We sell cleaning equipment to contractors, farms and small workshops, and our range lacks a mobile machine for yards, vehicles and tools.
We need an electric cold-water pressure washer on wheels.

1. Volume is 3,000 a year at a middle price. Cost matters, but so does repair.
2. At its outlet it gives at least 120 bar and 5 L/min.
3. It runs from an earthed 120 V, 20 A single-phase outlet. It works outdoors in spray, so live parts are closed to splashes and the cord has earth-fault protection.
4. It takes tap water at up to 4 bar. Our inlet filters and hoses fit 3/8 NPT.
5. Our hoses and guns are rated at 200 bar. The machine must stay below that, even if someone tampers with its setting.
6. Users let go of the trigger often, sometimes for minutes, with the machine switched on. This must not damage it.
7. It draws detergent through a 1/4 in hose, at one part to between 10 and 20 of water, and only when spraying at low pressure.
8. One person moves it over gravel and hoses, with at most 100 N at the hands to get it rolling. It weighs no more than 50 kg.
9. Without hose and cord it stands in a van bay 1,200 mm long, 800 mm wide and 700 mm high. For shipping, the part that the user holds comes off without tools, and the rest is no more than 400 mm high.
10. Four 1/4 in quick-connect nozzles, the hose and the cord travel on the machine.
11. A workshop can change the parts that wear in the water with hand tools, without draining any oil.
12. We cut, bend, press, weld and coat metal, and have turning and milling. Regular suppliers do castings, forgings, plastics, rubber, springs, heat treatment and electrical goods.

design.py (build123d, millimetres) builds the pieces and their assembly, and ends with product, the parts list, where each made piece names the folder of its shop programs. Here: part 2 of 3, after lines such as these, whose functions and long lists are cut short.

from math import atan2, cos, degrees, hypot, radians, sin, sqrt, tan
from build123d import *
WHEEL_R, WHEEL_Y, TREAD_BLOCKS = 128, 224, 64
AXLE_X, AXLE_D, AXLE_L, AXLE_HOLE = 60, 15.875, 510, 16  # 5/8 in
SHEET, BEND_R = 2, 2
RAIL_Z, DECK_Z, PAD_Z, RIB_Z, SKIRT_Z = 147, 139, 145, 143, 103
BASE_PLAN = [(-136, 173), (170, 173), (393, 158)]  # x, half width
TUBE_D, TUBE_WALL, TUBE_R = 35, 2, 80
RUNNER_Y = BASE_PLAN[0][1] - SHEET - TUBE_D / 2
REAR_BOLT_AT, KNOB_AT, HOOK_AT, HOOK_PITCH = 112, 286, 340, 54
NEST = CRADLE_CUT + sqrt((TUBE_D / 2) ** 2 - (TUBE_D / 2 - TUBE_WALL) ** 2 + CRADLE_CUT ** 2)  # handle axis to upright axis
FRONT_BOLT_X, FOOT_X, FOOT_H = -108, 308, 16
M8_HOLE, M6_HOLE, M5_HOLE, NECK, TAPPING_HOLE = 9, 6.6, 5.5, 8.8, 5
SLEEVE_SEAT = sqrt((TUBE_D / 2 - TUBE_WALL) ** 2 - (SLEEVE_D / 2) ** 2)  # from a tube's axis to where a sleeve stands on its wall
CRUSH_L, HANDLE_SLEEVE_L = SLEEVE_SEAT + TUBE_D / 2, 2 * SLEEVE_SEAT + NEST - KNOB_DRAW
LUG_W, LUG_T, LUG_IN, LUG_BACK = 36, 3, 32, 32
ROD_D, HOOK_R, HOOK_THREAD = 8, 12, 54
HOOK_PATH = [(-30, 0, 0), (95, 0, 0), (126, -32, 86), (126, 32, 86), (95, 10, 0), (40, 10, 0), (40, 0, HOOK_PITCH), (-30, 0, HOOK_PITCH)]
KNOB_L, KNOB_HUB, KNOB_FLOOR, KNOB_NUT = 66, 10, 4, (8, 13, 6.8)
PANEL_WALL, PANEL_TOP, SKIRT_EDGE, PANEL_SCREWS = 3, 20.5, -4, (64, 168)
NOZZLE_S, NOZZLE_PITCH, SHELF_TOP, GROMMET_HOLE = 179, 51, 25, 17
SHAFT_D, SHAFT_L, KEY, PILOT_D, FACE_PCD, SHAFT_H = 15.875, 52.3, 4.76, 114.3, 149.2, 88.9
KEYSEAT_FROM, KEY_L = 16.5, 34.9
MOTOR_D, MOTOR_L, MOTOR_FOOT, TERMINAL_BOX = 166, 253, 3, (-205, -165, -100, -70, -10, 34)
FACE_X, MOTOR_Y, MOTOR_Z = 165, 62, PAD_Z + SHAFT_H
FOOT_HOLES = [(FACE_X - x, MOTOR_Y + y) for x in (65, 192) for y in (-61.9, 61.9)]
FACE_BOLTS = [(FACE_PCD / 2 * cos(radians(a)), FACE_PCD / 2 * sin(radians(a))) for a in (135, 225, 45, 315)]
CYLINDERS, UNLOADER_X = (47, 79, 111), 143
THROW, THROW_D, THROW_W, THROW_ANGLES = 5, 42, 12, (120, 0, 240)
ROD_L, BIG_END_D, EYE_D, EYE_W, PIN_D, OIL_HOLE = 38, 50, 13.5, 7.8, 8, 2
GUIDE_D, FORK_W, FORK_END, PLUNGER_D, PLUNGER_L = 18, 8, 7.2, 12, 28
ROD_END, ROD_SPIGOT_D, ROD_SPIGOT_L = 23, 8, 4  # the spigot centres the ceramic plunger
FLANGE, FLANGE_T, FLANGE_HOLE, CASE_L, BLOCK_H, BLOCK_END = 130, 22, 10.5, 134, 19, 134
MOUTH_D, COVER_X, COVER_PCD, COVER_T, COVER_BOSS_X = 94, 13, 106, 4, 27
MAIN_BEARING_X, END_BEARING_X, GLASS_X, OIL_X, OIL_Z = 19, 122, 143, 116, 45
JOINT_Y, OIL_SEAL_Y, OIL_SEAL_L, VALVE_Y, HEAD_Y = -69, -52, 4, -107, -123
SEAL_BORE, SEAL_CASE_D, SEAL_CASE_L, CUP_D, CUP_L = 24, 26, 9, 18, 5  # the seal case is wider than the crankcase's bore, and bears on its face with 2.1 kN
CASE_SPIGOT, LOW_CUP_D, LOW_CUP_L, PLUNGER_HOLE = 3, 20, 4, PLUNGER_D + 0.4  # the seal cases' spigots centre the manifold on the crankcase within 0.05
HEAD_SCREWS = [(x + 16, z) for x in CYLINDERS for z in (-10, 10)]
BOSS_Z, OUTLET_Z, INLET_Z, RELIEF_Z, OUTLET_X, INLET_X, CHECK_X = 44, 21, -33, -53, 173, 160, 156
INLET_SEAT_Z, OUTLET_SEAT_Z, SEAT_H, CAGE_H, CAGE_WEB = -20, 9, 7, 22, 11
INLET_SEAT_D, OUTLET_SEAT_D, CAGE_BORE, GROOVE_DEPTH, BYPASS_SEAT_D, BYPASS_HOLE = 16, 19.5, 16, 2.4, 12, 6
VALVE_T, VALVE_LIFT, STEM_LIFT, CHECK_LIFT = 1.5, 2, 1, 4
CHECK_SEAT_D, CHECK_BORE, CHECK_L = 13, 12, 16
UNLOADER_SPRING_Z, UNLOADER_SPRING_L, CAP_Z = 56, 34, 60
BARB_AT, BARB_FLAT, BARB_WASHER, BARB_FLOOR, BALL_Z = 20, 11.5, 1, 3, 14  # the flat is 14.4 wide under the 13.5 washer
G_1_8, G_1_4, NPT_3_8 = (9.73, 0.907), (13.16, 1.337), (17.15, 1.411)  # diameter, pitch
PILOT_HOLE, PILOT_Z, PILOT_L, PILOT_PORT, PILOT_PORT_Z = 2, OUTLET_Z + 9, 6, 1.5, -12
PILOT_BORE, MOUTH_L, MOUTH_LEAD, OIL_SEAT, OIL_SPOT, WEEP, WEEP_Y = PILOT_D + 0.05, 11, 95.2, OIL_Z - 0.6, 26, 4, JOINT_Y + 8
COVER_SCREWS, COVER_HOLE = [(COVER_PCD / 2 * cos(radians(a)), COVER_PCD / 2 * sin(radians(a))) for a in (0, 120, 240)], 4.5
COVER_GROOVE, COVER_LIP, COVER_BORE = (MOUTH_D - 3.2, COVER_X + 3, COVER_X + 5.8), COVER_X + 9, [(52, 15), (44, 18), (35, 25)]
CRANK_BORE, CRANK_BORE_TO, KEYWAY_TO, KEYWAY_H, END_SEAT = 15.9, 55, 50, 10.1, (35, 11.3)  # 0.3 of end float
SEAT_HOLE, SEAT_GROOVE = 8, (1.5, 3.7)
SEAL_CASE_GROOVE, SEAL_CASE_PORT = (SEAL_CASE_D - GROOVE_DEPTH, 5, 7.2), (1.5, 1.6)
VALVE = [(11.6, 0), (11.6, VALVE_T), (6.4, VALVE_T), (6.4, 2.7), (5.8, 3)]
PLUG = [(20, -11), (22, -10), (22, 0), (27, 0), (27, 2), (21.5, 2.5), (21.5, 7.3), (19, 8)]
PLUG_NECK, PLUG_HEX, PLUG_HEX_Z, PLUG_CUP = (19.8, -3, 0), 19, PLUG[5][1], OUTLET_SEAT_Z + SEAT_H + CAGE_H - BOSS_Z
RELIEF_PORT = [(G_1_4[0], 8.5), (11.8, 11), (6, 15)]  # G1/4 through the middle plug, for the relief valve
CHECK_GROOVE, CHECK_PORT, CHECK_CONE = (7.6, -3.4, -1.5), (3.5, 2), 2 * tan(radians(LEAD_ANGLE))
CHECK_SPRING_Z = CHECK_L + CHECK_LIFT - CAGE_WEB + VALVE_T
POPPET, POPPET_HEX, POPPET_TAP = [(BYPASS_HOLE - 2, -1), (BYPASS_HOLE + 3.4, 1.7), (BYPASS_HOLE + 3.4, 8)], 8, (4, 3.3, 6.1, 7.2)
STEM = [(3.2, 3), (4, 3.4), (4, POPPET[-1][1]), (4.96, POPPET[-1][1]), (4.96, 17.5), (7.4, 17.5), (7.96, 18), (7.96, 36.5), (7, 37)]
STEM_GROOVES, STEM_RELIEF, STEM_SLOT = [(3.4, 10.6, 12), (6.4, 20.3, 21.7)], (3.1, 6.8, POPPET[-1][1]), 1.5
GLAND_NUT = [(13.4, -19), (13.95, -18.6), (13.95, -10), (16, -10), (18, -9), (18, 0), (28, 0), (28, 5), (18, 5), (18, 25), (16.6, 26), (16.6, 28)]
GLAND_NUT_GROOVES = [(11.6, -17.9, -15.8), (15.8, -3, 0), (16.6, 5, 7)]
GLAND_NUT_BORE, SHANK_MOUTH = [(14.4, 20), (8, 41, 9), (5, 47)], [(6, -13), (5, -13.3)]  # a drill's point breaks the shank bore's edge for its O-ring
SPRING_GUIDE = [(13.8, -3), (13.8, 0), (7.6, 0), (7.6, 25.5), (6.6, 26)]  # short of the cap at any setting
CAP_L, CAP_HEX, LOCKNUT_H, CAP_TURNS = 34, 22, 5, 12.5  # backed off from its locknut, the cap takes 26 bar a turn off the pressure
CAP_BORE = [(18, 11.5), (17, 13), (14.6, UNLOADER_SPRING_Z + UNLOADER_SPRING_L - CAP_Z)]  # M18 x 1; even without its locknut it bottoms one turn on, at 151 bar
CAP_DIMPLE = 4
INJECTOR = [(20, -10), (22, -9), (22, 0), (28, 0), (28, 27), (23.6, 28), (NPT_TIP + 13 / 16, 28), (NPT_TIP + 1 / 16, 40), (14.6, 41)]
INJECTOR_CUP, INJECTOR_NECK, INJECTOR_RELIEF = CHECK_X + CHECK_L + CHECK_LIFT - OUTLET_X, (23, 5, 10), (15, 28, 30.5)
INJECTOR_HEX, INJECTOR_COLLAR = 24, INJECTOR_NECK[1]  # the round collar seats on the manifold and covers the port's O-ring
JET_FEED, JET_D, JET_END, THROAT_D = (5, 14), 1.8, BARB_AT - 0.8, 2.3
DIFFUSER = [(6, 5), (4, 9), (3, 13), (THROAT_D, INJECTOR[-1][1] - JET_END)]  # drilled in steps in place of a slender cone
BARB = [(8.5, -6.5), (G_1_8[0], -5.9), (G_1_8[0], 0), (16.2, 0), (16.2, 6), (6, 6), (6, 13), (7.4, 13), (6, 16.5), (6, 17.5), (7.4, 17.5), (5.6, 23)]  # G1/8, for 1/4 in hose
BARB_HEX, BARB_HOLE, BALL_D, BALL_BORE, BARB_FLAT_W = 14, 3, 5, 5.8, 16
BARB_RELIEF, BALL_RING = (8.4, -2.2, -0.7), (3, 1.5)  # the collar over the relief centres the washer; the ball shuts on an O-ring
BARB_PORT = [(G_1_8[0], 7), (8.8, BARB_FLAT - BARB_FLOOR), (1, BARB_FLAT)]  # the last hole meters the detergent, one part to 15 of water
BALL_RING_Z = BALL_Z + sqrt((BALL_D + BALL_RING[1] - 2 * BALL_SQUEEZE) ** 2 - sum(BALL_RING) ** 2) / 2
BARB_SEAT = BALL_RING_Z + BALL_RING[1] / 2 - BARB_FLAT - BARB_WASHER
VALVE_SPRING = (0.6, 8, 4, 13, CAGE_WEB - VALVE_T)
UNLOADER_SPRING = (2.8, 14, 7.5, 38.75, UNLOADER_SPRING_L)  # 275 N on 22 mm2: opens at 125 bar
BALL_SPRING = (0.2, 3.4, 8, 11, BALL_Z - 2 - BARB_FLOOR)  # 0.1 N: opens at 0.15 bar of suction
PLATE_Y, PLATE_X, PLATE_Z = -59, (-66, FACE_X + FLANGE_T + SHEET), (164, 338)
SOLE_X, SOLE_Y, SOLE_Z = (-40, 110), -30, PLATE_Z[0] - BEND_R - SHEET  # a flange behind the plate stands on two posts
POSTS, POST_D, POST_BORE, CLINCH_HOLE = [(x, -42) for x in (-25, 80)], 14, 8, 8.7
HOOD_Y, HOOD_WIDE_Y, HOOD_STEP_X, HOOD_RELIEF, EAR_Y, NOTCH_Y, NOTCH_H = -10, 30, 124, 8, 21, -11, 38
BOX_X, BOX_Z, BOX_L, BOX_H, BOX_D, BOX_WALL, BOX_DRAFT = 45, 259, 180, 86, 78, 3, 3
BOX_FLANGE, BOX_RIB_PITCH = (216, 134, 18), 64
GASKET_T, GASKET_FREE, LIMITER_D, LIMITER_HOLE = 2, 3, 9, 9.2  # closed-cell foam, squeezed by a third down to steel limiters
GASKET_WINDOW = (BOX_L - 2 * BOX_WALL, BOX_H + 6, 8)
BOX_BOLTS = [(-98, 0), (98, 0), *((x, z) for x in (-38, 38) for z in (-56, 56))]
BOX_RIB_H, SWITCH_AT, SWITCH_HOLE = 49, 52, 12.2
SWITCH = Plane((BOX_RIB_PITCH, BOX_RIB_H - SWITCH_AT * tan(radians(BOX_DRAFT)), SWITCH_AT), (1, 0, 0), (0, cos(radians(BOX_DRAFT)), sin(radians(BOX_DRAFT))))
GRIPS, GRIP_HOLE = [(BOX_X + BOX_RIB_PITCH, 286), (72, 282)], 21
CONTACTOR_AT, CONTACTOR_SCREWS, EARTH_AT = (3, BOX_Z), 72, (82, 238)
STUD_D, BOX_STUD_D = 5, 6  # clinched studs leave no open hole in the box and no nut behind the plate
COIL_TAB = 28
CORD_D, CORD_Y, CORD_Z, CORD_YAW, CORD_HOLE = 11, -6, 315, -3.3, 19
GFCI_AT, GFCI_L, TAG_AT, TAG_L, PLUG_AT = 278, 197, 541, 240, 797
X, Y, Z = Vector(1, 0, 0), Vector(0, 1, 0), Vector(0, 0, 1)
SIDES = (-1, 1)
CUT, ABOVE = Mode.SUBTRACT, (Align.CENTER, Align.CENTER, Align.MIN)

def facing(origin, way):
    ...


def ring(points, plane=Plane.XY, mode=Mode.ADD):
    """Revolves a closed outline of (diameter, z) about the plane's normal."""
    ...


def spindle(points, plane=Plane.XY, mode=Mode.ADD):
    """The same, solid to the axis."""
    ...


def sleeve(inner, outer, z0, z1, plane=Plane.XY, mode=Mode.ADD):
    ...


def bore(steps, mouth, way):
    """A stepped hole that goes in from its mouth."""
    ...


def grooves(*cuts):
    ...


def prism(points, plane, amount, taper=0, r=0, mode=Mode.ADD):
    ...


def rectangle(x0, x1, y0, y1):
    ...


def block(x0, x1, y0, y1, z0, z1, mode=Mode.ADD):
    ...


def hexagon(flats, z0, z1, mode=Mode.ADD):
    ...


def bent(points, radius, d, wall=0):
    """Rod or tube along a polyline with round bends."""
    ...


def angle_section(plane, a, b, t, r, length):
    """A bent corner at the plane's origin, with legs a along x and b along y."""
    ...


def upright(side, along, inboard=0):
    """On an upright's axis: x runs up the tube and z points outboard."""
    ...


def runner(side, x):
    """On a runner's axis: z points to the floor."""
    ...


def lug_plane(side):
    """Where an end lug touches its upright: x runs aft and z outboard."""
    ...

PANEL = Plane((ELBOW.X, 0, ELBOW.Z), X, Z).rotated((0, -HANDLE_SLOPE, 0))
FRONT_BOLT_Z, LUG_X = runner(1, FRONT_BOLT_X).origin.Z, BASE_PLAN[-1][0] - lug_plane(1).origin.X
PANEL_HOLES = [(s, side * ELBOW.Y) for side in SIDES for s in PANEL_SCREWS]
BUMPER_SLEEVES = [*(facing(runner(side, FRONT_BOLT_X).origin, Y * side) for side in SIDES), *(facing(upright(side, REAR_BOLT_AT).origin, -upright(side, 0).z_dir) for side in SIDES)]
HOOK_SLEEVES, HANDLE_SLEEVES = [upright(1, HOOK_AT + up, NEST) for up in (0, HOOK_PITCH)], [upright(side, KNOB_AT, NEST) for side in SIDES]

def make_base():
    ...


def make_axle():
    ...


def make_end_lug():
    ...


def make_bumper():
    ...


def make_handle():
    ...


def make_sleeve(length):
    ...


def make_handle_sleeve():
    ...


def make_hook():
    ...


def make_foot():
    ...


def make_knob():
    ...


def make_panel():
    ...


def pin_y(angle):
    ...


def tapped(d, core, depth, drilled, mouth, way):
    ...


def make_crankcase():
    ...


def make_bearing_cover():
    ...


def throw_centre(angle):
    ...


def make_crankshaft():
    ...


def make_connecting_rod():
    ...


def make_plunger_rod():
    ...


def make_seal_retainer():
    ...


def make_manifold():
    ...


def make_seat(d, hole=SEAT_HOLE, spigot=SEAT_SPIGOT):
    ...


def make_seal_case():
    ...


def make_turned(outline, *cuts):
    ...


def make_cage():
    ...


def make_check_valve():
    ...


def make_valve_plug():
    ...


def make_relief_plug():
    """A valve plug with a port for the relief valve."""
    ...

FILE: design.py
def make_poppet():
    with BuildPart() as poppet:
        spindle(POPPET)
        hexagon(POPPET_HEX, -5, 10, Mode.INTERSECT)
        tapped(*POPPET_TAP, (0, 0, POPPET[-1][1]), -Z)
    return poppet.part


def make_stem():
    with BuildPart() as stem:
        spindle(STEM)
        grooves(STEM_RELIEF, *STEM_GROOVES)
        block(-5, 5, -STEM_SLOT / 2, STEM_SLOT / 2, STEM[-1][1] - STEM_SLOT, STEM[-1][1], CUT)  # a screwdriver holds it while the poppet goes on
    return stem.part


def make_piston_retainer():
    with BuildPart() as retainer:
        spindle(GLAND_NUT)
        hexagon(24, -30, 30, Mode.INTERSECT)
        grooves(*GLAND_NUT_GROOVES)
        bore(GLAND_NUT_BORE, (0, 0, GLAND_NUT[-1][1]), -Z)
        spindle(SHANK_MOUTH, mode=CUT)
        bore([(PILOT_PORT, 8)], (8, 0, PILOT_PORT_Z), -X)
    return retainer.part


CAP = [(CAP_HEX, 0), (25.6, 1), (25.6, CAP_L - 1.5), (20.4, CAP_L)]
LOCKNUT = [(CAP_HEX, 0), (25.6, 1), (25.6, LOCKNUT_H - 1), (CAP_HEX, LOCKNUT_H)]


def make_hex_nut(outline, steps):
    with BuildPart() as nut:
        spindle(outline)
        hexagon(CAP_HEX, -1, 50, Mode.INTERSECT)
        bore(steps, (0, 0, 0), Z)
    return nut.part


def make_cap():
    with BuildPart() as cap:
        add(make_hex_nut(CAP, CAP_BORE))
        spindle([(0.1, CAP_L - CAP_DIMPLE / 2), (CAP_DIMPLE, CAP_L)], mode=CUT)
    return cap.part


def make_injector():
    tip, top = INJECTOR[0][1], INJECTOR[-1][1]
    jet_from = JET_FEED[1] + (JET_FEED[0] - JET_D) / 2 / tan(radians(59))
    with BuildPart() as body:
        spindle(INJECTOR)
        with BuildSketch(Plane.XY.offset(INJECTOR_COLLAR)):
            Circle(15)
            RegularPolygon(INJECTOR_HEX / 2, 6, major_radius=False, mode=CUT)
        extrude(amount=top, mode=CUT)
        grooves(PLUG_NECK, INJECTOR_NECK, INJECTOR_RELIEF)
        spindle([(CHECK_BORE, tip), (CHECK_BORE, INJECTOR_CUP), (JET_FEED[0], INJECTOR_CUP), JET_FEED, (JET_D, jet_from), (JET_D, JET_END)], mode=CUT)
        bore(DIFFUSER, (0, 0, top), -Z)
        block(-10, 10, BARB_FLAT, 15, BARB_AT - BARB_FLAT_W / 2, BARB_AT + BARB_FLAT_W / 2, CUT)
        bore(BARB_PORT, (0, BARB_FLAT, BARB_AT), -Y)
    return body.part


def make_barb():
    with BuildPart() as barb:
        spindle(BARB)
        hexagon(BARB_HEX, -10, 30, Mode.INTERSECT)
        grooves(BARB_RELIEF)
        bore([(BALL_BORE, BARB_SEAT - BARB[0][1]), (BARB_HOLE, 30)], (0, 0, BARB[0][1]), Z)
    return barb.part


def make_spring(wire, outside, coils, free, fitted):
    return make_ring(outside - 2 * wire, outside, fitted)


# ---- Controls
PLATE_HOLES = [*((BOX_X + x, BOX_Z + z, BOX_STUD_D) for x, z in BOX_BOLTS), *((x, z, GRIP_HOLE) for x, z in GRIPS), (*EARTH_AT, STUD_D),
               *((CONTACTOR_AT[0] + side * CONTACTOR_SCREWS / 2, CONTACTOR_AT[1], STUD_D) for side in SIDES)]

EAR_HOLES = [(CORD_Y, CORD_Z, CORD_HOLE), *((MOTOR_Y + y, MOTOR_Z + z, FLANGE_HOLE) for y, z in FACE_BOLTS[:2])]
CORNER = 2 * SHEET + BEND_R  # relief where the two bends meet

def make_bracket():
    (x0, x1), (z0, z1), leg = PLATE_X, PLATE_Z, 20
    with BuildPart() as bracket:
        block(x0, x1 - CORNER, PLATE_Y, PLATE_Y + SHEET, z0, z1 - CORNER)
        angle_section(Plane((x1 - CORNER, PLATE_Y, z1), Y, -X), leg, leg, SHEET, BEND_R, x1 - CORNER - x0)
        angle_section(Plane((x1, PLATE_Y, z0), Y, Z), leg, leg, SHEET, BEND_R, z1 - CORNER - z0)
        angle_section(Plane((SOLE_X[0], PLATE_Y, SOLE_Z), Y, X), SOLE_Y - PLATE_Y, leg, SHEET, BEND_R, SOLE_X[1] - SOLE_X[0])
        y0 = PLATE_Y + leg
        prism([(x0, y0), (x1 - CORNER, y0), (x1 - CORNER, HOOD_WIDE_Y), (HOOD_STEP_X, HOOD_WIDE_Y), (HOOD_STEP_X, HOOD_Y), (x0, HOOD_Y)], Plane.XY.offset(z1 - SHEET), SHEET)
        prism(rectangle(y0, EAR_Y, z0, z1 - CORNER), Plane.YZ.offset(x1 - SHEET), SHEET)
        block(x1 - SHEET, x1, NOTCH_Y, EAR_Y, MOTOR_Z - NOTCH_H, MOTOR_Z + NOTCH_H, CUT)
        for x, z, d in PLATE_HOLES:
            bore([(d, SHEET)], (x, PLATE_Y, z), Y)
        for y, z, d in EAR_HOLES:
            bore([(d, SHEET)], (x1, y, z), -X)
        for x, y in POSTS:
            bore([(CLINCH_HOLE, SHEET)], (x, y, SOLE_Z), Z)
        bore([(HOOD_RELIEF, SHEET)], (HOOD_STEP_X, HOOD_Y, z1), -Z)
    return bracket.part


def make_post():
    return make_ring(POST_BORE, POST_D, SOLE_Z - PAD_Z)


def box_form(t):
    """The control box's body, t inside its skin."""
    with BuildPart() as form:
        prism(rectangle(-BOX_L / 2 + t, BOX_L / 2 - t, -BOX_H / 2 + t, BOX_H / 2 - t), Plane.XY, BOX_D - t, BOX_DRAFT, 9 - t / 2)
        fillet(form.edges().group_by(Axis.Z)[-1], 4 - t)
        for k in (-1, 0, 1):
            with BuildPart() as rib:
                x = k * BOX_RIB_PITCH
                prism(rectangle(x - 20 + t, x + 20 - t, 22 + t, BOX_RIB_H - t), Plane.XY, BOX_D + 2 - t, BOX_DRAFT)
                fillet(rib.edges().group_by(Axis.Z)[-1].sort_by(Axis.Y)[-1], 10 - t)
                mirror(about=Plane.XZ)
    return form.part


def flange_outline(inset=0):
    length, height, r = BOX_FLANGE
    return RectangleRounded(length - 2 * inset, height - 2 * inset, r - inset)


def box_moulding():
    with BuildPart() as box:
        with BuildSketch():
            flange_outline()
        extrude(amount=BOX_WALL + 3, taper=2)
        with BuildSketch(Plane.XY.offset(BOX_WALL)):
            flange_outline(2.6)
        extrude(amount=3, taper=-2, mode=CUT)
        add(box_form(0))
        for side in SIDES:
            for x in (-BOX_RIB_PITCH, 0, BOX_RIB_PITCH):
                prism([(side * 47, 2), (side * 65, 2), (side * 65, 5), (side * 47, 12)], Plane.YZ.offset(x - 1), 2)
            for y in (-32, 32):
                prism([(side * 88, 2), (side * 106, 2), (side * 106, 5), (side * 88, 12)], Plane.XZ.offset(y - 1), 2)
        add(box_form(BOX_WALL), mode=CUT)
        block(-BOX_L / 2, BOX_L / 2, -19, 19, BOX_D - 0.4, BOX_D, CUT)  # a band for the decal, with a dimple in its middle
        spindle([(3, BOX_D - 0.9), (5, BOX_D)], mode=CUT)
        with Locations(*BOX_BOLTS):
            Hole(LIMITER_HOLE / 2)
    return box.part


def make_control_box():
    with BuildPart() as box:
        add(box_moulding())
        bore([(SWITCH_HOLE, BOX_WALL + 2)], SWITCH.offset(1).origin, -SWITCH.z_dir)
    return box.part


def make_gasket():
    with BuildPart() as gasket:
        with BuildSketch():
            flange_outline()
            RectangleRounded(*GASKET_WINDOW, mode=CUT)
            with Locations(*BOX_BOLTS):
                Circle(LIMITER_HOLE / 2, mode=CUT)
        extrude(amount=GASKET_FREE)
    return gasket.part


# ---- Bought parts
def make_ring(inner, outer, length):
    with BuildPart() as piece:
        sleeve(inner, outer, 0, length)
    return piece.part


def make_o_ring(inner, cord):
    with BuildPart() as piece:
        Torus((inner + cord) / 2, cord / 2)
    return piece.part


def make_lip_seal(shaft, outer, length):
    with BuildPart() as seal:
        ring([(shaft + 0.2, 0), (outer, 0), (outer + 0.3, length), (outer - 1.6, length), ((shaft + outer) / 2, length / 2), (shaft + 1.4, length), (shaft - 0.6, length - 0.5)])
    return seal.part


def make_screw(d, length, head, height, kind):
    with BuildPart() as screw:
        if kind == "hex":
            hexagon(head, 0, height)
        elif kind == "socket":
            spindle([(head, 0), (head, height - 0.5), (head - 1, height)])
            hexagon(0.8 * d, height / 2, height, CUT)
        else:
            spindle([(head, 0), (head, 0.3 * height), (0.8 * head, 0.7 * height), (0.4 * head, height)])
        if kind == "button":
            hexagon(5, 1.5, height, CUT)
        if kind == "carriage":
            block(-d / 2, d / 2, -d / 2, d / 2, -3, 0)
        if kind == "tapping":
            block(-d / 2, d / 2, -0.5, 0.5, height / 2, height, CUT)
            block(-0.5, 0.5, -d / 2, d / 2, height / 2, height, CUT)
        spindle([(1.3, -length), (d, 0.8 * d - length), (d, 0)] if kind == "tapping" else [(d - 1.2, -length), (d, 0.6 - length), (d, 0)])
    return screw.part


def make_stud(length, d=STUD_D):
    return make_turned([(d, 0), (d, length - 0.6), (d - 1.2, length)])


def make_clinch_nut():
    with BuildPart() as nut:
        ring([(6, -0.9), (CLINCH_HOLE, -0.9), (CLINCH_HOLE, 0), (11, 0), (11, 4), (6, 4)])
    return nut.part


def make_plunger():
    with BuildPart() as plunger:
        spindle([(PLUNGER_D, 0), (PLUNGER_D, PLUNGER_L - 0.8), (PLUNGER_D - 0.8, PLUNGER_L)])
        bore([(ROD_SPIGOT_D, ROD_SPIGOT_L + 0.5), (5.2, PLUNGER_L)], (0, 0, 0), Z)
    return plunger.part


def make_nut(d, flats, height, collar=0):
    with BuildPart() as nut:
        hexagon(flats, 0, height)
        if collar:
            spindle([(flats - 0.8, height), (flats - 2.6, height + collar)])
        Hole(d / 2)
    return nut.part


def make_tyre():
    half = [(124, 30), (148, 39), (180, 43), (214, 42), (216, 43), (222, 41), (238, 35), (246, 22)]
    step = 360 / TREAD_BLOCKS
    with BuildPart() as tyre:
        ring([*((d, -z) for d, z in half), *half[::-1]])
        for row, (z0, z1, drop) in enumerate([(-41.5, -31, 4), (-29, -20, 1.5), (-18, -9, 0.5), (-7, 7, 0), (9, 18, 0.5), (20, 29, 1.5), (31, 41.5, 4)]):
            corners = [(WHEEL_R - drop - deep, radians(step * (k + row / 2 + part))) for k in range(TREAD_BLOCKS) for deep, part in ((0, -0.85), (0, -0.15), (7, -0.1), (7, 0.1))]
            with BuildSketch(Plane.XY.offset(z0)):
                Polygon(*[(r * cos(a), r * sin(a)) for r, a in corners], align=None)
                Circle(113, mode=CUT)
            extrude(amount=z1 - z0)
    return tyre.part


def make_rim():
    face = [(148, 39), (148, 41.5), (138, 41), (122, 33), (118, 22), (104, 19), (98, 9), (80, 4), (38, 4)]
    with BuildPart() as rim:
        ring([(124, 30), *face, (38, 15), (30, 18), (16, 18), (16, -48), (30, -48), (38, -45), *((d, -z) for d, z in face[::-1]), (124, -30)])
        with BuildSketch(Plane.XY.offset(4)):
            with PolarLocations(30, 4, 45):
                RegularPolygon(6.5, 6, major_radius=False)
        extrude(amount=6)
    return rim.part


def make_push_cap():
    with BuildPart() as cap:
        spindle([(30, 0), (30, 2), (25, 3), (24, 12), (20, 14.5)])
        bore([(AXLE_D - 0.04, 12.5)], (0, 0, 0), Z)
    return cap.part


def make_grommet(hole, inner, sheet):
    with BuildPart() as grommet:
        ring([(inner, -sheet - 2), (hole + 2.5, -sheet - 2), (hole + 4, -sheet), (hole, -sheet), (hole, 0), (hole + 6, 0), (hole + 4, 2.5), (inner, 2.5)])
    return grommet.part


def make_nozzle(orifice):
    with BuildPart() as nozzle:  # 1/4 in quick-connect plug
        spindle([(9.5, -17), (11.8, -15.5), (11.8, -12), (9.4, -10.5), (11.8, -8), (11.8, 0), (17, 0), (24, 5), (23, 9), (12, 10)])
        block(-5, 5, -1.2, 1.2, 7.5, 11, CUT)
        with PolarLocations(15, 8):
            Cylinder(4, 11, align=ABOVE, mode=CUT)  # finger flutes
        bore([(5, 22), (orifice, 27)], (0, 0, -17), Z)
    return nozzle.part


def make_motor():
    r = MOTOR_D / 2
    with BuildPart() as motor:
        spindle([(78, -MOTOR_L - 2), (82, -MOTOR_L), (MOTOR_D - 12, -MOTOR_L), (MOTOR_D, -MOTOR_L + 6), (MOTOR_D, -28), (MOTOR_D - 3, -27), (MOTOR_D - 3, -12), (MOTOR_D, -10), (MOTOR_D, 0), (PILOT_D, 0), (PILOT_D, 4)], Plane.YZ)
        block(-216, -40, -78, 78, -SHAFT_H, MOTOR_FOOT - SHAFT_H)
        block(-216, -40, -42, 42, -SHAFT_H, -60)
        for angle, height in ((-35, 47), (22, 39)):  # capacitor covers
            with BuildPart() as cover:
                with BuildSketch(Plane.YZ.offset(-179).rotated((angle, 0, 0))):
                    with BuildLine():
                        Polyline((-24, r + height - 22), (-29, r - 10), (29, r - 10), (24, r + height - 22))
                        ThreePointArc((24, r + height - 22), (0, r + height), (-24, r + height - 22))
                    make_face()
                extrude(amount=134)
                fillet([e for e in cover.edges() if not e.bounding_box().size.X > 1 and hypot(e.center().Y, e.center().Z) > r], 6)
        for k in range(7):  # vents
            prism(rectangle(-241, -205, 7 * k / 2 + 2, 7 * k / 2 + 4), Plane.XY.offset(r - 5), 6, mode=CUT)
        with BuildSketch(Plane.XY.offset(-SHAFT_H)):
            with Locations(*[(x - FACE_X, y - MOTOR_Y) for x, y in FOOT_HOLES]):
                SlotOverall(24, M8_HOLE)
        extrude(amount=MOTOR_FOOT, mode=CUT)
        for y, z in FACE_BOLTS:
            bore([(9.525, 20)], (0, y, z), -X)
        block(*TERMINAL_BOX)
        bore([(SHAFT_D + 0.1, 24), (40.2, 44.2)], (4, 0, 0), -X)
    return motor.part


def make_motor_shaft():
    with BuildPart() as shaft:
        spindle([(40, -40), (40, -20.1), (SHAFT_D, -20.1), (SHAFT_D, SHAFT_L - 1), (SHAFT_D - 2, SHAFT_L)])
        block(KEYWAY_H - 0.1 - KEY, 10, -KEY / 2, KEY / 2, KEYSEAT_FROM, SHAFT_L, CUT)
    return shaft.part


def make_key():
    with BuildPart() as key:
        block(KEYWAY_H - 0.1 - KEY, KEYWAY_H - 0.1, -KEY / 2, KEY / 2, KEYSEAT_FROM, KEYSEAT_FROM + KEY_L)
    return key.part


def make_fitting(thread, length, flats, height, top=(), hole=0):
    """A screwed fitting: thread below z = 0, a hexagon, and a round top."""
    with BuildPart() as fitting:
        spindle([(thread, -length), (thread, 0)])
        hexagon(flats, 0, height)
        if top:
            spindle([(top[0][0], height), *top])
        if hole:
            Hole(hole / 2)
    return fitting.part


def make_contactor():
    with BuildPart() as contactor:
        block(-42, 42, -20, 20, 0, 2)
        block(-28, 28, -25, 25, 2, 40)
        block(-13, 13, -23, 23, 40, 54)
        with Locations((0, 0, 40)), GridLocations(42, 26, 2, 2):
            Cylinder(4.5, 4, align=ABOVE)
        block(-8, 8, -31, 31, 2, 20)
        with Locations((0, 0, 20)), GridLocations(0, 2 * COIL_TAB, 1, 2):
            Box(6.3, 0.8, 8, align=ABOVE)  # the coil's tabs point away from the plate
        with GridLocations(CONTACTOR_SCREWS, 0, 2, 1):
            Hole(M5_HOLE / 2)
    return contactor.part


def make_switch():
    with BuildPart() as switch:
        block(-8, 8, -14, 14, -22, -BOX_WALL)
        spindle([(12, -BOX_WALL), (12, 6)])
        with Locations((0, 0, -26)), GridLocations(0, 18, 1, 2):
            Box(6.3, 0.8, 8)
        bore([(8, 7)], (0, 0, 6), -Z)
    return switch.part


def make_switch_lever():
    with BuildPart() as lever:
        Sphere(3.95)
        spindle([(3.4, 0), (5.4, 15), (3.5, 17)])
    return lever.part


CORD = Plane((PLATE_X[1], CORD_Y, CORD_Z), X, Z).rotated((0, 0, CORD_YAW))
# NEMA 5-20P: blades 6.35 x 1.5 at 15.5, earth pin 4.75. Seen on the pins with the earth pin down, the turned neutral blade is on the right.
BLADES, EARTH_PIN = [Pos(62, -26, z) * Rot(90, 0, turn) for z, turn in ((-6.35, 90), (9.15, 0))], Pos(73.9, -26, 0) * Rot(90, 0, 0)


def make_supply_cord():
    x, z = GRIPS[0]
    with BuildPart() as cord:
        bent([(x, PLATE_Y - 14, z), (x, CORD_Y - 6, z), CORD.from_local_coords((-36, 0, 0)), CORD.from_local_coords((PLUG_AT + 20, 0, 0))], 25, CORD_D)
        spindle([(16, 12), (16, 20)], facing(CORD.from_local_coords((PLUG_AT, 0, 0)), CORD.x_dir))  # crimp ring in the plug
    return cord.part


def make_gfci():
    with BuildPart() as gfci:
        block(0, GFCI_L, -27, 27, -34, 32)
        fillet(gfci.edges(), 4)
        block(-2, GFCI_L + 2, 20, 29, -36, 34)
        for x in (72, 144):  # test and reset pads
            for k in range(6):
                block(x - 20 + 7 * k, x - 16 + 7 * k, -24, 19, 31, 34)
        for x in (22, GFCI_L / 2, GFCI_L - 22):
            spindle([(11, 18), (11, 29)], facing((x, 0, 36), Y))
        block(82, 188, -28, -26.5, -12, 18, CUT)
        gland = [(34, 0), (34, 6), (28, 7), (28, 12), (32, 13), (32, 22), (26, 24), (28, 30), (20, 34)]
        spindle(gland, facing((0, 0, 0), -X))
        spindle(gland, facing((GFCI_L, 0, 0), X))
        bore([(CORD_D - 0.04, GFCI_L + 80)], (-40, 0, 0), X)
    return gfci.part


def make_plug():
    """The moulded angle plug, NEMA 5-20."""
    with BuildPart() as plug:
        with BuildSketch(Plane.XZ.offset(-18)) as outline:
            Polygon((0, -30), (62, -39.5), (62, 39.5), (0, 30), align=None)
            with Locations((68, 0)):
                Circle(40)
        extrude(amount=41)
        extrude(offset(outline.sketch, -1, mode=Mode.PRIVATE), -5)  # back cover
        spindle([(66, 23), (64, 26)], facing((68, 0, 0), -Y))
        spindle([(18, -10), (20, 0)], Plane.YZ)
        bore([(CORD_D, 22), (16, 30)], (-10, 0, 0), X)
        add([place * make_blade() for place in BLADES] + [EARTH_PIN * make_earth_pin()], mode=CUT)
    return plug.part


def make_blade():
    with BuildPart() as blade:
        block(-0.75, 0.75, -3.175, 3.175, -8, 17)
        block(-0.75, 0.75, -4.5, 4.5, -12, -8)  # anchor
    return blade.part


def make_earth_pin():
    return make_turned([(7, -12), (7, -8), (4.75, -8), (4.75, 19.5), (2.5, 21)])


def make_cord_tag():
    with BuildPart() as tag:
        block(0, TAG_L, -6.5, -5.5, -78, 0)
        sleeve(CORD_D, CORD_D + 2, 0, TAG_L, Plane.YZ)
    return tag.part


if __name__ == "__main__":
    def at(origin, way=Z):
        return facing(origin, way).location

    pump = Pos(FACE_X, MOTOR_Y, MOTOR_Z)
    shaft = pump * Plane.YZ.location
    panel = PANEL.location
    box = Plane.XZ.offset(GASKET_T - PLATE_Y).location * Pos(BOX_X, BOX_Z)
    plate = lambda x, z, y=0, way=-Y: at((x, PLATE_Y + y, z), way)
    wheels = [at((AXLE_X, side * WHEEL_Y, WHEEL_R), Y * side) for side in SIDES]
    leg = lambda side, along, out: upright(side, along, NEST).offset(out).location
    hook = Plane(upright(1, HOOK_AT, NEST).origin, upright(1, 0).z_dir, upright(1, 0).x_dir).location
    flip, half = Rot(180, 0, 0), TUBE_D / 2
    rods = [shaft * Pos(*throw_centre(a), x) * Rot(0, 0, degrees(atan2(-throw_centre(a)[1], pin_y(a) - throw_centre(a)[0]))) for x, a in zip(CYLINDERS, THROW_ANGLES)]
    plungers = [pump * Plane((x, pin_y(a), 0), X, -Y).location for x, a in zip(CYLINDERS, THROW_ANGLES)]
    cylinders = lambda y, way=-Y: [pump * Plane((x, y, 0), X, way).location for x in CYLINDERS]
    stacks = lambda z: [pump * Pos(x, VALVE_Y, z) for x in CYLINDERS]
    outlet = pump * Plane((OUTLET_X, VALVE_Y, OUTLET_Z), Y, X).location
    valves, check = [*stacks(INLET_SEAT_Z + SEAT_H), *stacks(OUTLET_SEAT_Z + SEAT_H)], outlet * Pos(0, 0, CHECK_X - OUTLET_X)
    unloader = lambda z: pump * Pos(UNLOADER_X, VALVE_Y, z)
    stem, retainer = unloader(OUTLET_SEAT_Z + SEAT_H), unloader(BOSS_Z)
    barb = lambda z: pump * Pos(OUTLET_X + BARB_AT, VALVE_Y, OUTLET_Z + z)
    switch = box * SWITCH.location
    lever = switch * Pos(0, 0, 4) * Rot(14, 0, 0)
    plug = CORD.location * Pos(PLUG_AT)
    sockets = [panel * Pos(NOZZLE_S, NOZZLE_PITCH * k, SHELF_TOP) for k in (2, 1, 0, -1, -2)]
    mid = lambda groove: Pos(0, 0, sum(groove[-2:]) / 2)
    tyre, rim, nozzle, locknut = make_tyre(), make_rim(), make_nozzle(0.9), make_nut(8, 13, 6.8, 2.4)
    copies = lambda piece, places: [place * piece for place in places]

    assembly = Compound(children=[
        make_base(),  # Base-1
        at((AXLE_X, 0, WHEEL_R), Y) * make_axle(),  # Axle-1
        *copies(make_end_lug(), [lug_plane(side).location for side in SIDES]),  # End lug
        make_bumper(),  # Bumper-1
        *copies(make_sleeve(CRUSH_L), [plane.offset(-SLEEVE_SEAT).location for plane in BUMPER_SLEEVES + HOOK_SLEEVES]),  # Crush sleeve
        *copies(make_handle_sleeve(), [plane.offset(-SLEEVE_SEAT).location for plane in HANDLE_SLEEVES]),  # Handle sleeve
        *copies(make_screw(8, 50, 14, 4.4, "button"), [Plane((FRONT_BOLT_X, side * BASE_PLAN[0][1], FRONT_BOLT_Z), X, Y * side).location for side in SIDES]),  # Front bolt
        *copies(make_screw(8, 50, 13, 8, "socket"), [upright(side, REAR_BOLT_AT, -half).location for side in SIDES]),  # Rear bolt
        *copies(locknut, [at((FRONT_BOLT_X, side * (RUNNER_Y - half), FRONT_BOLT_Z), Y * -side) for side in SIDES]),  # Locknut
        *copies(locknut, [lug_plane(side).offset(-LUG_T).location * flip for side in SIDES]),  # Locknut
        *copies(locknut, [Pos(x, y, PAD_Z + MOTOR_FOOT + 1.6) for x, y in FOOT_HOLES]),  # Locknut
        *copies(locknut, [leg(1, HOOK_AT + up, -half) * flip for up in (0, HOOK_PITCH)]),  # Locknut
        *copies(make_foot(), [runner(side, FOOT_X).offset(half).location for side in SIDES]),  # Foot
        *copies(make_screw(6.3, 19, 12, 5.2, "tapping"), [*(runner(side, FOOT_X).offset(half + 7).location for side in SIDES), *(panel * Pos(s, y, PANEL_TOP) for s, y in PANEL_HOLES)]),  # Tapping screw
        *copies(make_ring(17, 30, 3), [wheel * Pos(0, 0, BASE_PLAN[0][1] - WHEEL_Y) for wheel in wheels]),  # Axle washer
        *copies(tyre, wheels),  # Tyre
        *copies(rim, wheels),  # Rim
        *copies(make_push_cap(), [wheel * Pos(0, 0, 18.5) for wheel in wheels]),  # Wheel retainer
        make_handle(),  # Handle-1

        *copies(make_screw(8, 65, 18, 4, "carriage"), [upright(side, KNOB_AT, -half).location for side in SIDES]),  # Handle bolt

        *copies(make_knob(), [leg(side, KNOB_AT, -half) * flip for side in SIDES]),  # T-knob
        *copies(make_nut(*KNOB_NUT), [leg(side, KNOB_AT, -half - KNOB_FLOOR) * flip for side in SIDES]),  # Knob nut
        hook * make_hook(),  # Hook-1
        *copies(make_nut(8, 13, 4), [leg(1, HOOK_AT + up, half) for up in (0, HOOK_PITCH)]),  # Hook nut
        panel * make_panel(),  # Handle panel-1
        *copies(make_grommet(GROMMET_HOLE, 11.1, PANEL_WALL), sockets),  # Nozzle grommet
        sockets[1] * Pos(0, 0, 2.5) * nozzle,  # Nozzle 15-1
        sockets[2] * Pos(0, 0, 2.5) * nozzle,  # Nozzle 25-1
        sockets[3] * Pos(0, 0, 2.5) * nozzle,  # Nozzle 40-1
        sockets[4] * Pos(0, 0, 2.5) * make_nozzle(4),  # Nozzle 65-1
        pump * make_motor(),  # Motor-1
        shaft * make_motor_shaft(),  # Motor shaft-1
        shaft * make_key(),  # Key-1
        *copies(make_screw(8, 20, 13, 5.3, "hex"), [at((x, y, PAD_Z - SHEET), -Z) for x, y in FOOT_HOLES]),  # Motor bolt
        *copies(make_ring(8.4, 16, 1.6), [Pos(x, y, PAD_Z + MOTOR_FOOT) for x, y in FOOT_HOLES]),  # Motor washer
        *copies(make_ring(10.5, 20, 2), [shaft * Pos(y, z, FLANGE_T + SHEET * (y < 0)) for y, z in FACE_BOLTS]),  # Pump washer
        *copies(make_screw(9.525, 38.1, 14.3, 6, "hex"), [shaft * Pos(y, z, FLANGE_T + SHEET * (y < 0) + 2) for y, z in FACE_BOLTS]),  # Pump bolt
        pump * make_crankcase(),  # Crankcase-1
        shaft * make_bearing_cover(),  # Bearing cover-1
        shaft * mid(COVER_GROOVE) * make_o_ring(90.5, 2),  # Cover O-ring-1
        *copies(make_screw(4, 12, 7, 4, "socket"), [shaft * Pos(y, z, COVER_X - COVER_T) * flip for y, z in COVER_SCREWS]),  # Cover screw
        shaft * Pos(0, 0, COVER_X - COVER_T) * make_lip_seal(25, 35, 7),  # Shaft seal-1
        shaft * Pos(0, 0, MAIN_BEARING_X) * make_ring(34.2, 52, 15),  # Main bearing outer-1
        shaft * Pos(0, 0, MAIN_BEARING_X) * make_ring(25, 33.6, 15),  # Main bearing inner-1
        shaft * Pos(0, 0, END_BEARING_X) * make_ring(21.9, 35, 11),  # End bearing outer-1
        shaft * Pos(0, 0, END_BEARING_X) * make_ring(15, 21.4, 11),  # End bearing inner-1
        shaft * make_crankshaft(),  # Crankshaft-1
        *copies(make_connecting_rod(), rods),  # Connecting rod
        *copies(make_plunger_rod(), plungers),  # Plunger rod
        *copies(make_turned([(6.4, 0), (PIN_D, 0.8), (PIN_D, 15.2), (6.4, 16)]), [p * at((-8, 0, 0), X) for p in plungers]),  # Wrist pin
        *copies(make_plunger(), [p * Pos(0, 0, ROD_END) for p in plungers]),  # Plunger
        *copies(make_ring(5.1, 9, 1), [p * Pos(0, 0, ROD_END + PLUNGER_L) for p in plungers]),  # Plunger washer
        *copies(make_screw(5, 35, 8, 3.5, "hex"), [p * Pos(0, 0, ROD_END + PLUNGER_L + 1) for p in plungers]),  # Plunger bolt
        *copies(make_lip_seal(GUIDE_D, SEAL_BORE, OIL_SEAL_L), cylinders(OIL_SEAL_Y - OIL_SEAL_L, Y)),  # Oil seal
        *copies(make_seal_retainer(), [c * Rot(0, 0, 180) for c in cylinders(JOINT_Y, Y)]),  # Seal retainer
        pump * Pos(OIL_X, 0, OIL_SEAT) * make_fitting(16, 8, 22, 7, [(24, 9), (24, 15), (18, 19.5), (9, 21)], 1.5),  # Filler cap-1
        pump * at((OIL_X, 0, -OIL_SEAT), -Z) * make_fitting(16, 7, 21, 7),  # Drain plug-1
        shaft * Pos(0, 0, GLASS_X) * make_fitting(20, 7, 24, 6, [(18, 7), (12, 9)]),  # Sight glass-1
        pump * make_manifold(),  # Manifold-1
        *copies(make_screw(6, 65, 10, 6, "socket"), [pump * at((x, HEAD_Y, z), -Y) for x, z in HEAD_SCREWS]),  # Manifold screw
        *copies(make_seal_case(), cylinders(JOINT_Y - SEAL_CASE_L, Y)),  # Seal case
        *copies(make_o_ring(23.5, 1.5), [c * mid(SEAL_CASE_GROOVE) for c in cylinders(JOINT_Y - SEAL_CASE_L, Y)]),  # Seal case O-ring
        *copies(make_lip_seal(PLUNGER_D, LOW_CUP_D, LOW_CUP_L), cylinders(JOINT_Y)),  # Low-pressure seal
        *copies(make_lip_seal(PLUNGER_D, CUP_D, CUP_L), cylinders(JOINT_Y - SEAL_CASE_L)),  # High-pressure seal
        *copies(make_seat(INLET_SEAT_D), stacks(INLET_SEAT_Z)),  # Inlet seat
        *copies(make_o_ring(13.5, 1.5), [s * mid(SEAT_GROOVE) for s in stacks(INLET_SEAT_Z)]),  # Inlet O-ring
        *copies(make_seat(OUTLET_SEAT_D), stacks(OUTLET_SEAT_Z)),  # Discharge seat
        *copies(make_o_ring(17, 1.5), [s * mid(SEAT_GROOVE) for s in stacks(OUTLET_SEAT_Z)]),  # Discharge O-ring
        *copies(make_turned(VALVE), valves),  # Valve
        *copies(make_spring(*VALVE_SPRING), [*(v * Pos(0, 0, VALVE_T) for v in valves), check * Pos(0, 0, CHECK_SPRING_Z)]),  # Valve spring
        *copies(make_cage(), valves),  # Valve cage
        check * make_check_valve(),  # Check valve-1
        check * mid(CHECK_GROOVE) * make_o_ring(7.5, 1.5),  # Check O-ring-1
        *copies(make_valve_plug(), stacks(BOSS_Z)[::2]),  # Valve plug
        stacks(BOSS_Z)[1] * make_relief_plug(),  # Relief plug-1
        stacks(BOSS_Z + PLUG[-1][1])[1] * make_fitting(G_1_4[0], 8, 17, 10, [(16, 20), (20, 20), (20, 28), (17, 30)]),  # Relief valve-1
        *copies(make_o_ring(19.5, 2), [p * mid(PLUG_NECK) for p in (*stacks(BOSS_Z), outlet)]),  # Plug O-ring
        unloader(OUTLET_SEAT_Z) * make_seat(BYPASS_SEAT_D, BYPASS_HOLE, None),  # Unloader seat-1
        unloader(OUTLET_SEAT_Z) * mid(SEAT_GROOVE) * make_o_ring(9.5, 1.5),  # Bypass O-ring-1
        stem * make_poppet(),  # Unloader poppet-1
        stem * make_stem(),  # Unloader stem-1
        stem * mid(STEM_GROOVES[0]) * make_o_ring(3.2, 1),  # Stem O-ring-1
        stem * mid(STEM_GROOVES[1]) * make_o_ring(6.2, 1),  # Piston O-ring-1
        retainer * make_piston_retainer(),  # Piston retainer-1
        retainer * mid(GLAND_NUT_GROOVES[0]) * make_o_ring(11.5, 1.5),  # Nose O-ring-1
        retainer * mid(GLAND_NUT_GROOVES[1]) * make_o_ring(15.5, 2),  # Retainer O-ring-1
        unloader(UNLOADER_SPRING_Z) * make_turned(SPRING_GUIDE),  # Spring guide-1
        unloader(UNLOADER_SPRING_Z) * make_spring(*UNLOADER_SPRING),  # Unloader spring-1
        unloader(CAP_Z - LOCKNUT_H) * make_hex_nut(LOCKNUT, [(18, LOCKNUT_H)]),  # Unloader locknut-1
        unloader(CAP_Z) * make_cap(),  # Unloader cap-1
        outlet * make_injector(),  # Injector-1
        barb(BARB_FLAT) * make_ring(10, 13.5, BARB_WASHER),  # Barb washer-1
        barb(BARB_FLAT + BARB_WASHER) * make_barb(),  # Barb-1
        barb(BALL_RING_Z) * make_o_ring(*BALL_RING),  # Ball O-ring-1
        barb(BALL_Z) * Sphere(BALL_D / 2),  # Injector ball-1
        barb(BARB_FLOOR) * make_spring(*BALL_SPRING),  # Ball spring-1
        pump * at((CYLINDERS[0], VALVE_Y, RELIEF_Z), -Z) * make_fitting(G_1_4[0], 8, 17, 10, [(14, 20), (8, 21), (8, 28)]),  # Thermal protector-1
        make_bracket(),  # Control bracket-1
        box * Pos(0, 0, -GASKET_T) * make_gasket(),  # Box gasket-1
        box * make_control_box(),  # Control box-1
        *copies(make_ring(M6_HOLE, LIMITER_D, GASKET_T + BOX_WALL), [box * Pos(x, z, -GASKET_T) for x, z in BOX_BOLTS]),  # Limiter
        *copies(make_ring(6.4, 12, 1.6), [*(box * Pos(x, z, BOX_WALL) for x, z in BOX_BOLTS), *(at((x, y, PAD_Z - SHEET), -Z) for x, y in POSTS)]),  # Small washer
        *copies(make_post(), [Pos(x, y, PAD_Z) for x, y in POSTS]),  # Post
        *copies(make_screw(6, 30, 10, 4, "hex"), [at((x, y, PAD_Z - SHEET - 1.6), -Z) for x, y in POSTS]),  # Post bolt
        *copies(make_clinch_nut(), [Pos(x, y, SOLE_Z + SHEET) for x, y in POSTS]),  # Post nut
        *copies(make_stud(20, BOX_STUD_D), [plate(BOX_X + x, BOX_Z + z, SHEET) for x, z in BOX_BOLTS]),  # Box stud
        *copies(make_nut(6, 10, 5.2, 1.8), [box * Pos(x, z, BOX_WALL + 1.6) for x, z in BOX_BOLTS]),  # Small locknut
        Plane.XZ.offset(-PLATE_Y).location * Pos(*CONTACTOR_AT) * make_contactor(),  # Contactor-1
        *copies(make_stud(12), [plate(x, z, SHEET) for x, z, _ in PLATE_HOLES[-2:]]),  # Contactor stud
        plate(*EARTH_AT, SHEET) * make_stud(16),  # Earth stud-1
        plate(*EARTH_AT) * make_nut(5, 8, 4.7),  # Earth nut-1
        *copies(make_nut(5, 8, 4.7, 1.5), [*(plate(x, z, -2) for x, z, _ in PLATE_HOLES[-2:]), plate(*EARTH_AT, -4.7)]),  # Stud locknut
        switch * make_switch(),  # Toggle switch-1
        lever * make_switch_lever(),  # Toggle lever-1
        switch * make_nut(12, 14, 2.5),  # Switch nut-1
        *copies(make_fitting(20, 9, 24, 6, [(22, 18), (16, 24)], CORD_D - 0.04), [plate(x, z, SHEET, Y) for x, z in GRIPS]),  # Cord grip
        *copies(make_nut(20, 24, 5), [plate(x, z) for x, z in GRIPS]),  # Grip nut
        at(CORD.origin, X) * make_grommet(CORD_HOLE, CORD_D + 0.4, SHEET),  # Cord grommet-1
        make_supply_cord(),  # Supply cord-1
        CORD.location * Pos(GFCI_AT) * make_gfci(),  # GFCI-1
        plug * make_plug(),  # Plug-1
        *copies(make_blade(), [plug * place for place in BLADES]),  # Plug blade
        plug * EARTH_PIN * make_earth_pin(),  # Plug earth pin-1
        CORD.location * Pos(TAG_AT) * make_cord_tag(),  # Cord tag-1
    ])

    def each(name, count):
        return [f"{name}-{k + 1}" for k in range(count)]

    def put(names, way, travel, **more):
        return {"put": [names] if isinstance(names, str) else list(names), "from": list(way), "travel": travel, **more}

    def made(folder, material, finish, *threads):
        return {"folder": folder, "material": material, "finish": finish, **({"threads": list(threads)} if threads else {})}

    def bought(name, finish, material, *threads, **more):
        return {"bought": name, "finish": finish, "material": material, **({"threads": list(threads)} if threads else {}), **more}

    def thread(male, d, pitch, start, way, length):
        return {"male": male, "d": d, "pitch": pitch, "from": list(start), "to": list(Vector(start) + Vector(way) * length)}

    def shank(d, pitch, length):
        return thread(True, d, pitch, (0, 0, 0), -Z, length)

    def point(place, x=0, y=0, z=0):
        return list((place * Pos(x, y, z)).position)

    def wire(colour, d, *through):
        return {"d": d, "finish": f"{colour} plastic", "through": [["frame", list(p), list(way)] for p, way in through]}

    grey, brass, stainless = "#9aa0a8 paint", ("brass C360", "brass"), ("stainless steel 303", "stainless steel")
    wheel_unit, motor_unit = "wheel 4.10/3.50-4 with ball bearings, 5/8 in bore", "induction motor 120 V 1500 W 1725 rpm, NEMA 56C, at most 16 A at 1450 W, with fan and thermal cut-out"
    cord_unit, switch_unit = "mains cord 120 V 20 A, 3 x 12 AWG, with in-line GFCI and earthed 3-pin angle plug", "sealed toggle switch IP67 120 V 20 A, 12 mm bushing with panel seal and earth tab"
    seal = lambda name: bought(name, "black rubber", "rubber NBR")
    toggle, seats = Plane(switch).z_dir, [*each("Inlet seat", 3), *each("Discharge seat", 3)]
    pins = [*each("Plug blade", 2), "Plug earth pin-1"]
    plugs = ["Valve plug-1", "Relief plug-1", "Valve plug-2"]
    studs = [*each("Contactor stud", 2), "Earth stud-1", *each("Box stud", 6)]
    outboard = [upright(side, 0).z_dir for side in SIDES]
    gear = lambda k: [f"Connecting rod-{k}", f"Plunger rod-{k}", f"Wrist pin-{k}"]
    # The throws are fed through the one-piece rods: between pushes the crankshaft is shifted, and two rods are slid along their guides.
    gap, rise = (CYLINDERS[1] - CYLINDERS[0]) / 2, throw_centre(THROW_ANGLES[0])[1]
    feed = {name: [gap, THROW * ((name in gear(1)) - 2 * (name in gear(2))), 0] for name in ("Crankcase-1", "End bearing outer-1", "End bearing inner-1", *gear(1), *gear(2), *gear(3))}
    pole = lambda x, z: Vector(CONTACTOR_AT[0] + x, PLATE_Y - 44, CONTACTOR_AT[1] + z)
    coil = lambda side: Vector(CONTACTOR_AT[0], PLATE_Y - 28, CONTACTOR_AT[1] + side * COIL_TAB)
    mains, to_motor = (Vector(x, PLATE_Y - 14, z) for x, z in GRIPS)
    earth = Vector(EARTH_AT[0], PLATE_Y - 10, EARTH_AT[1])
    motor_core = lambda k: [(to_motor + X * 2.5 * k, Y), (to_motor + X * 2.5 * k + Y * 40, Y), (point(pump, TERMINAL_BOX[1], -91, 16 + 2.5 * k), -X)]

    product = {
        "name": "Electric cold-water pressure washer",
        "yearly": 3000,
        "pieces": {
            "Base": made("base", "steel DC01", grey),
            "Axle": made("axle", "mild steel S235", grey),
            "End lug": made("end_lug", "mild steel S235", grey),
            "Bumper": made("bumper", "mild steel S235", grey),
            "Handle": made("handle", "mild steel S235", grey),
            "Hook": made("hook", "structural steel S355", "zinc steel", *(thread(True, 8, 1.25, end, X, HOOK_THREAD) for end in (HOOK_PATH[0], HOOK_PATH[-1]))),
            "Crush sleeve": made("crush_sleeve", "mild steel S235", "zinc steel"),
            "Handle sleeve": made("handle_sleeve", "mild steel S235", grey),
            "Post": made("post", "mild steel S235", "zinc steel"),
            "Foot": made("foot", "rubber EPDM", "black rubber"),
            "T-knob": made("knob", "PA6-GF30", "black plastic"),
            "Handle panel": made("panel", "PP", "#6f757d plastic"),
            "Crankcase": made("crankcase", "aluminium A380", "aluminium", thread(False, 20, 1.5, (GLASS_X, 0, 0), -X, 8),
                              *(thread(False, 16, 1.5, (OIL_X, 0, side * OIL_Z), Z * -side, 8) for side in SIDES)),
            "Bearing cover": made("bearing_cover", "aluminium A380", "aluminium"),
            "Crankshaft": made("crankshaft", "alloy steel 42CrMo4", "steel"),
            "Connecting rod": made("connecting_rod", "aluminium A380", "aluminium"),
            "Plunger rod": made("plunger_rod", *stainless),

            "Seal retainer": made("seal_retainer", "PA6-GF30", "black plastic"),
            "Manifold": made("manifold", "brass CW617N", "brass", *(thread(False, 22, 1.5, (x, VALVE_Y, BOSS_Z - 3), -Z, 10.5) for x in CYLINDERS),
                             thread(False, 18, 1.5, (UNLOADER_X, VALVE_Y, BOSS_Z - 3), -Z, 9.5), thread(False, 22, 1.5, (OUTLET_X - 3, VALVE_Y, OUTLET_Z), -X, 10.5),
                             thread(False, *NPT_3_8, (INLET_X, VALVE_Y, INLET_Z), -X, 12), thread(False, *G_1_4, (CYLINDERS[0], VALVE_Y, RELIEF_Z), Z, 10.5)),
            "Seal case": made("seal_case", *brass),

            "Inlet seat": made("inlet_seat", *stainless),
            "Discharge seat": made("discharge_seat", *stainless),
            "Valve": made("valve", *stainless),
            "Check valve": made("check_valve", *stainless),
            "Valve spring": made("valve_spring", "stainless steel 304", "stainless steel"),
            "Valve cage": made("valve_cage", "acetal (POM)", "white plastic"),
            "Valve plug": made("valve_plug", *brass, thread(True, 22, 1.5, (0, 0, -3), -Z, 8)),
            "Relief plug": made("relief_plug", *brass, thread(True, 22, 1.5, (0, 0, -3), -Z, 8), thread(False, *G_1_4, (0, 0, PLUG[-1][1]), -Z, RELIEF_PORT[0][1])),
            "Unloader seat": made("unloader_seat", "stainless steel 420", "stainless steel"),
            "Unloader poppet": made("unloader_poppet", "stainless steel 420", "stainless steel", thread(False, 4, 0.7, (0, 0, POPPET[-1][1]), -Z, POPPET_TAP[2])),
            "Unloader stem": made("unloader_stem", *stainless, thread(True, 4, 0.7, (0, 0, STEM[0][1]), Z, STEM_RELIEF[1] - STEM[0][1])),
            "Piston retainer": made("piston_retainer", *brass, thread(True, 18, 1.5, (0, 0, -3), -Z, 7), thread(True, 18, 1, (0, 0, 7), Z, 19)),
            "Spring guide": made("spring_guide", *brass),
            "Unloader spring": made("unloader_spring", "spring steel", "steel"),
            "Unloader locknut": made("unloader_locknut", *brass, thread(False, 18, 1, (0, 0, 0), Z, LOCKNUT_H)),
            "Unloader cap": made("unloader_cap", *brass, thread(False, 18, 1, (0, 0, 0), Z, CAP_BORE[0][1])),
            "Injector": made("injector", *brass, thread(True, 22, 1.5, (0, 0, -3), -Z, 7), thread(False, *G_1_8, (0, BARB_FLAT, BARB_AT), -Y, BARB_PORT[0][1])),
            "Barb": made("barb", *brass, thread(True, *G_1_8, (0, 0, BARB_RELIEF[1]), -Z, BARB_RELIEF[1] - BARB[0][1])),
            "Ball spring": made("ball_spring", "stainless steel 304", "stainless steel"),
            "Control bracket": made("control_bracket", "steel DC01", grey),
            "Control box": made("control_box", "PC-ABS V0", "#6f757d plastic"),
            "Box gasket": made("box_gasket", "foam", "black rubber"),
            **{name: {"bought": size} for name, size in {
                "Front bolt": "ISO7380 M8x50", "Motor washer": "ISO7089 M8", "Post bolt": "ISO4017 M6x30",
                "Rear bolt": "ISO4762 M8x50", "Locknut": "ISO7040 M8", "Tapping screw": "TAPPING 6.3x19", "Axle washer": "ISO7089 M16", "Knob nut": "ISO4032 M8",
                "Hook nut": "ISO4035 M8", "Motor bolt": "ISO4017 M8x20", "Pump washer": "ISO7089 M10", "Cover screw": "ISO4762 M4x12", "Post nut": "CLINCH M6",
                "Main bearing outer": "BEARING 6205", "Main bearing inner": "BEARING 6205", "End bearing outer": "BEARING 6202", "End bearing inner": "BEARING 6202",
                "Manifold screw": "ISO4762 M6x65", "Box stud": "STUD M6x20", "Small washer": "ISO7089 M6", "Small locknut": "ISO7040 M6", "Contactor stud": "STUD M5x12", "Earth stud": "STUD M5x16",
                "Earth nut": "ISO4032 M5", "Stud locknut": "ISO7040 M5", "Cover O-ring": "ORING 90.5x2", "Seal case O-ring": "ORING 23.5x1.5", "Inlet O-ring": "ORING 13.5x1.5",
                "Discharge O-ring": "ORING 17x1.5", "Plug O-ring": "ORING 19.5x2", "Stem O-ring": "ORING 3.2x1", "Piston O-ring": "ORING 6.2x1", "Bypass O-ring": "ORING 9.5x1.5",
                "Nose O-ring": "ORING 11.5x1.5", "Retainer O-ring": "ORING 15.5x2", "Check O-ring": "ORING 7.5x1.5", "Ball O-ring": "ORING 3x1.5"}.items()},
            "Plunger bolt": {"bought": "ISO4017 M5x35", "material": "stainless steel 304"},
            "Injector ball": {"bought": "BALL 5", "material": "stainless steel 304"},
            "Handle bolt": bought("carriage bolt ISO 8678 M8 x 65", "zinc steel", "steel", thread(True, 8, 1.25, (0, 0, -65), Z, 22)),
            "Pump bolt": bought("hexagon bolt 3/8-16 x 1 1/2", "zinc steel", "steel", shank(9.525, 1.5875, 38.1)),
            "Tyre": bought(wheel_unit, "black rubber", "rubber", grams=1000),
            "Rim": bought(wheel_unit, "#e4e6e8 paint", "steel", grams=700),
            "Wheel retainer": bought("push-on axle cap 5/8 in, spring clip", "zinc steel", "spring steel", grams=10),
            "Nozzle grommet": bought("grommet, 7/16 in bore", "black rubber", "rubber EPDM"),
            "Cord grommet": bought("cable grommet 19 x 11", "black rubber", "rubber EPDM"),
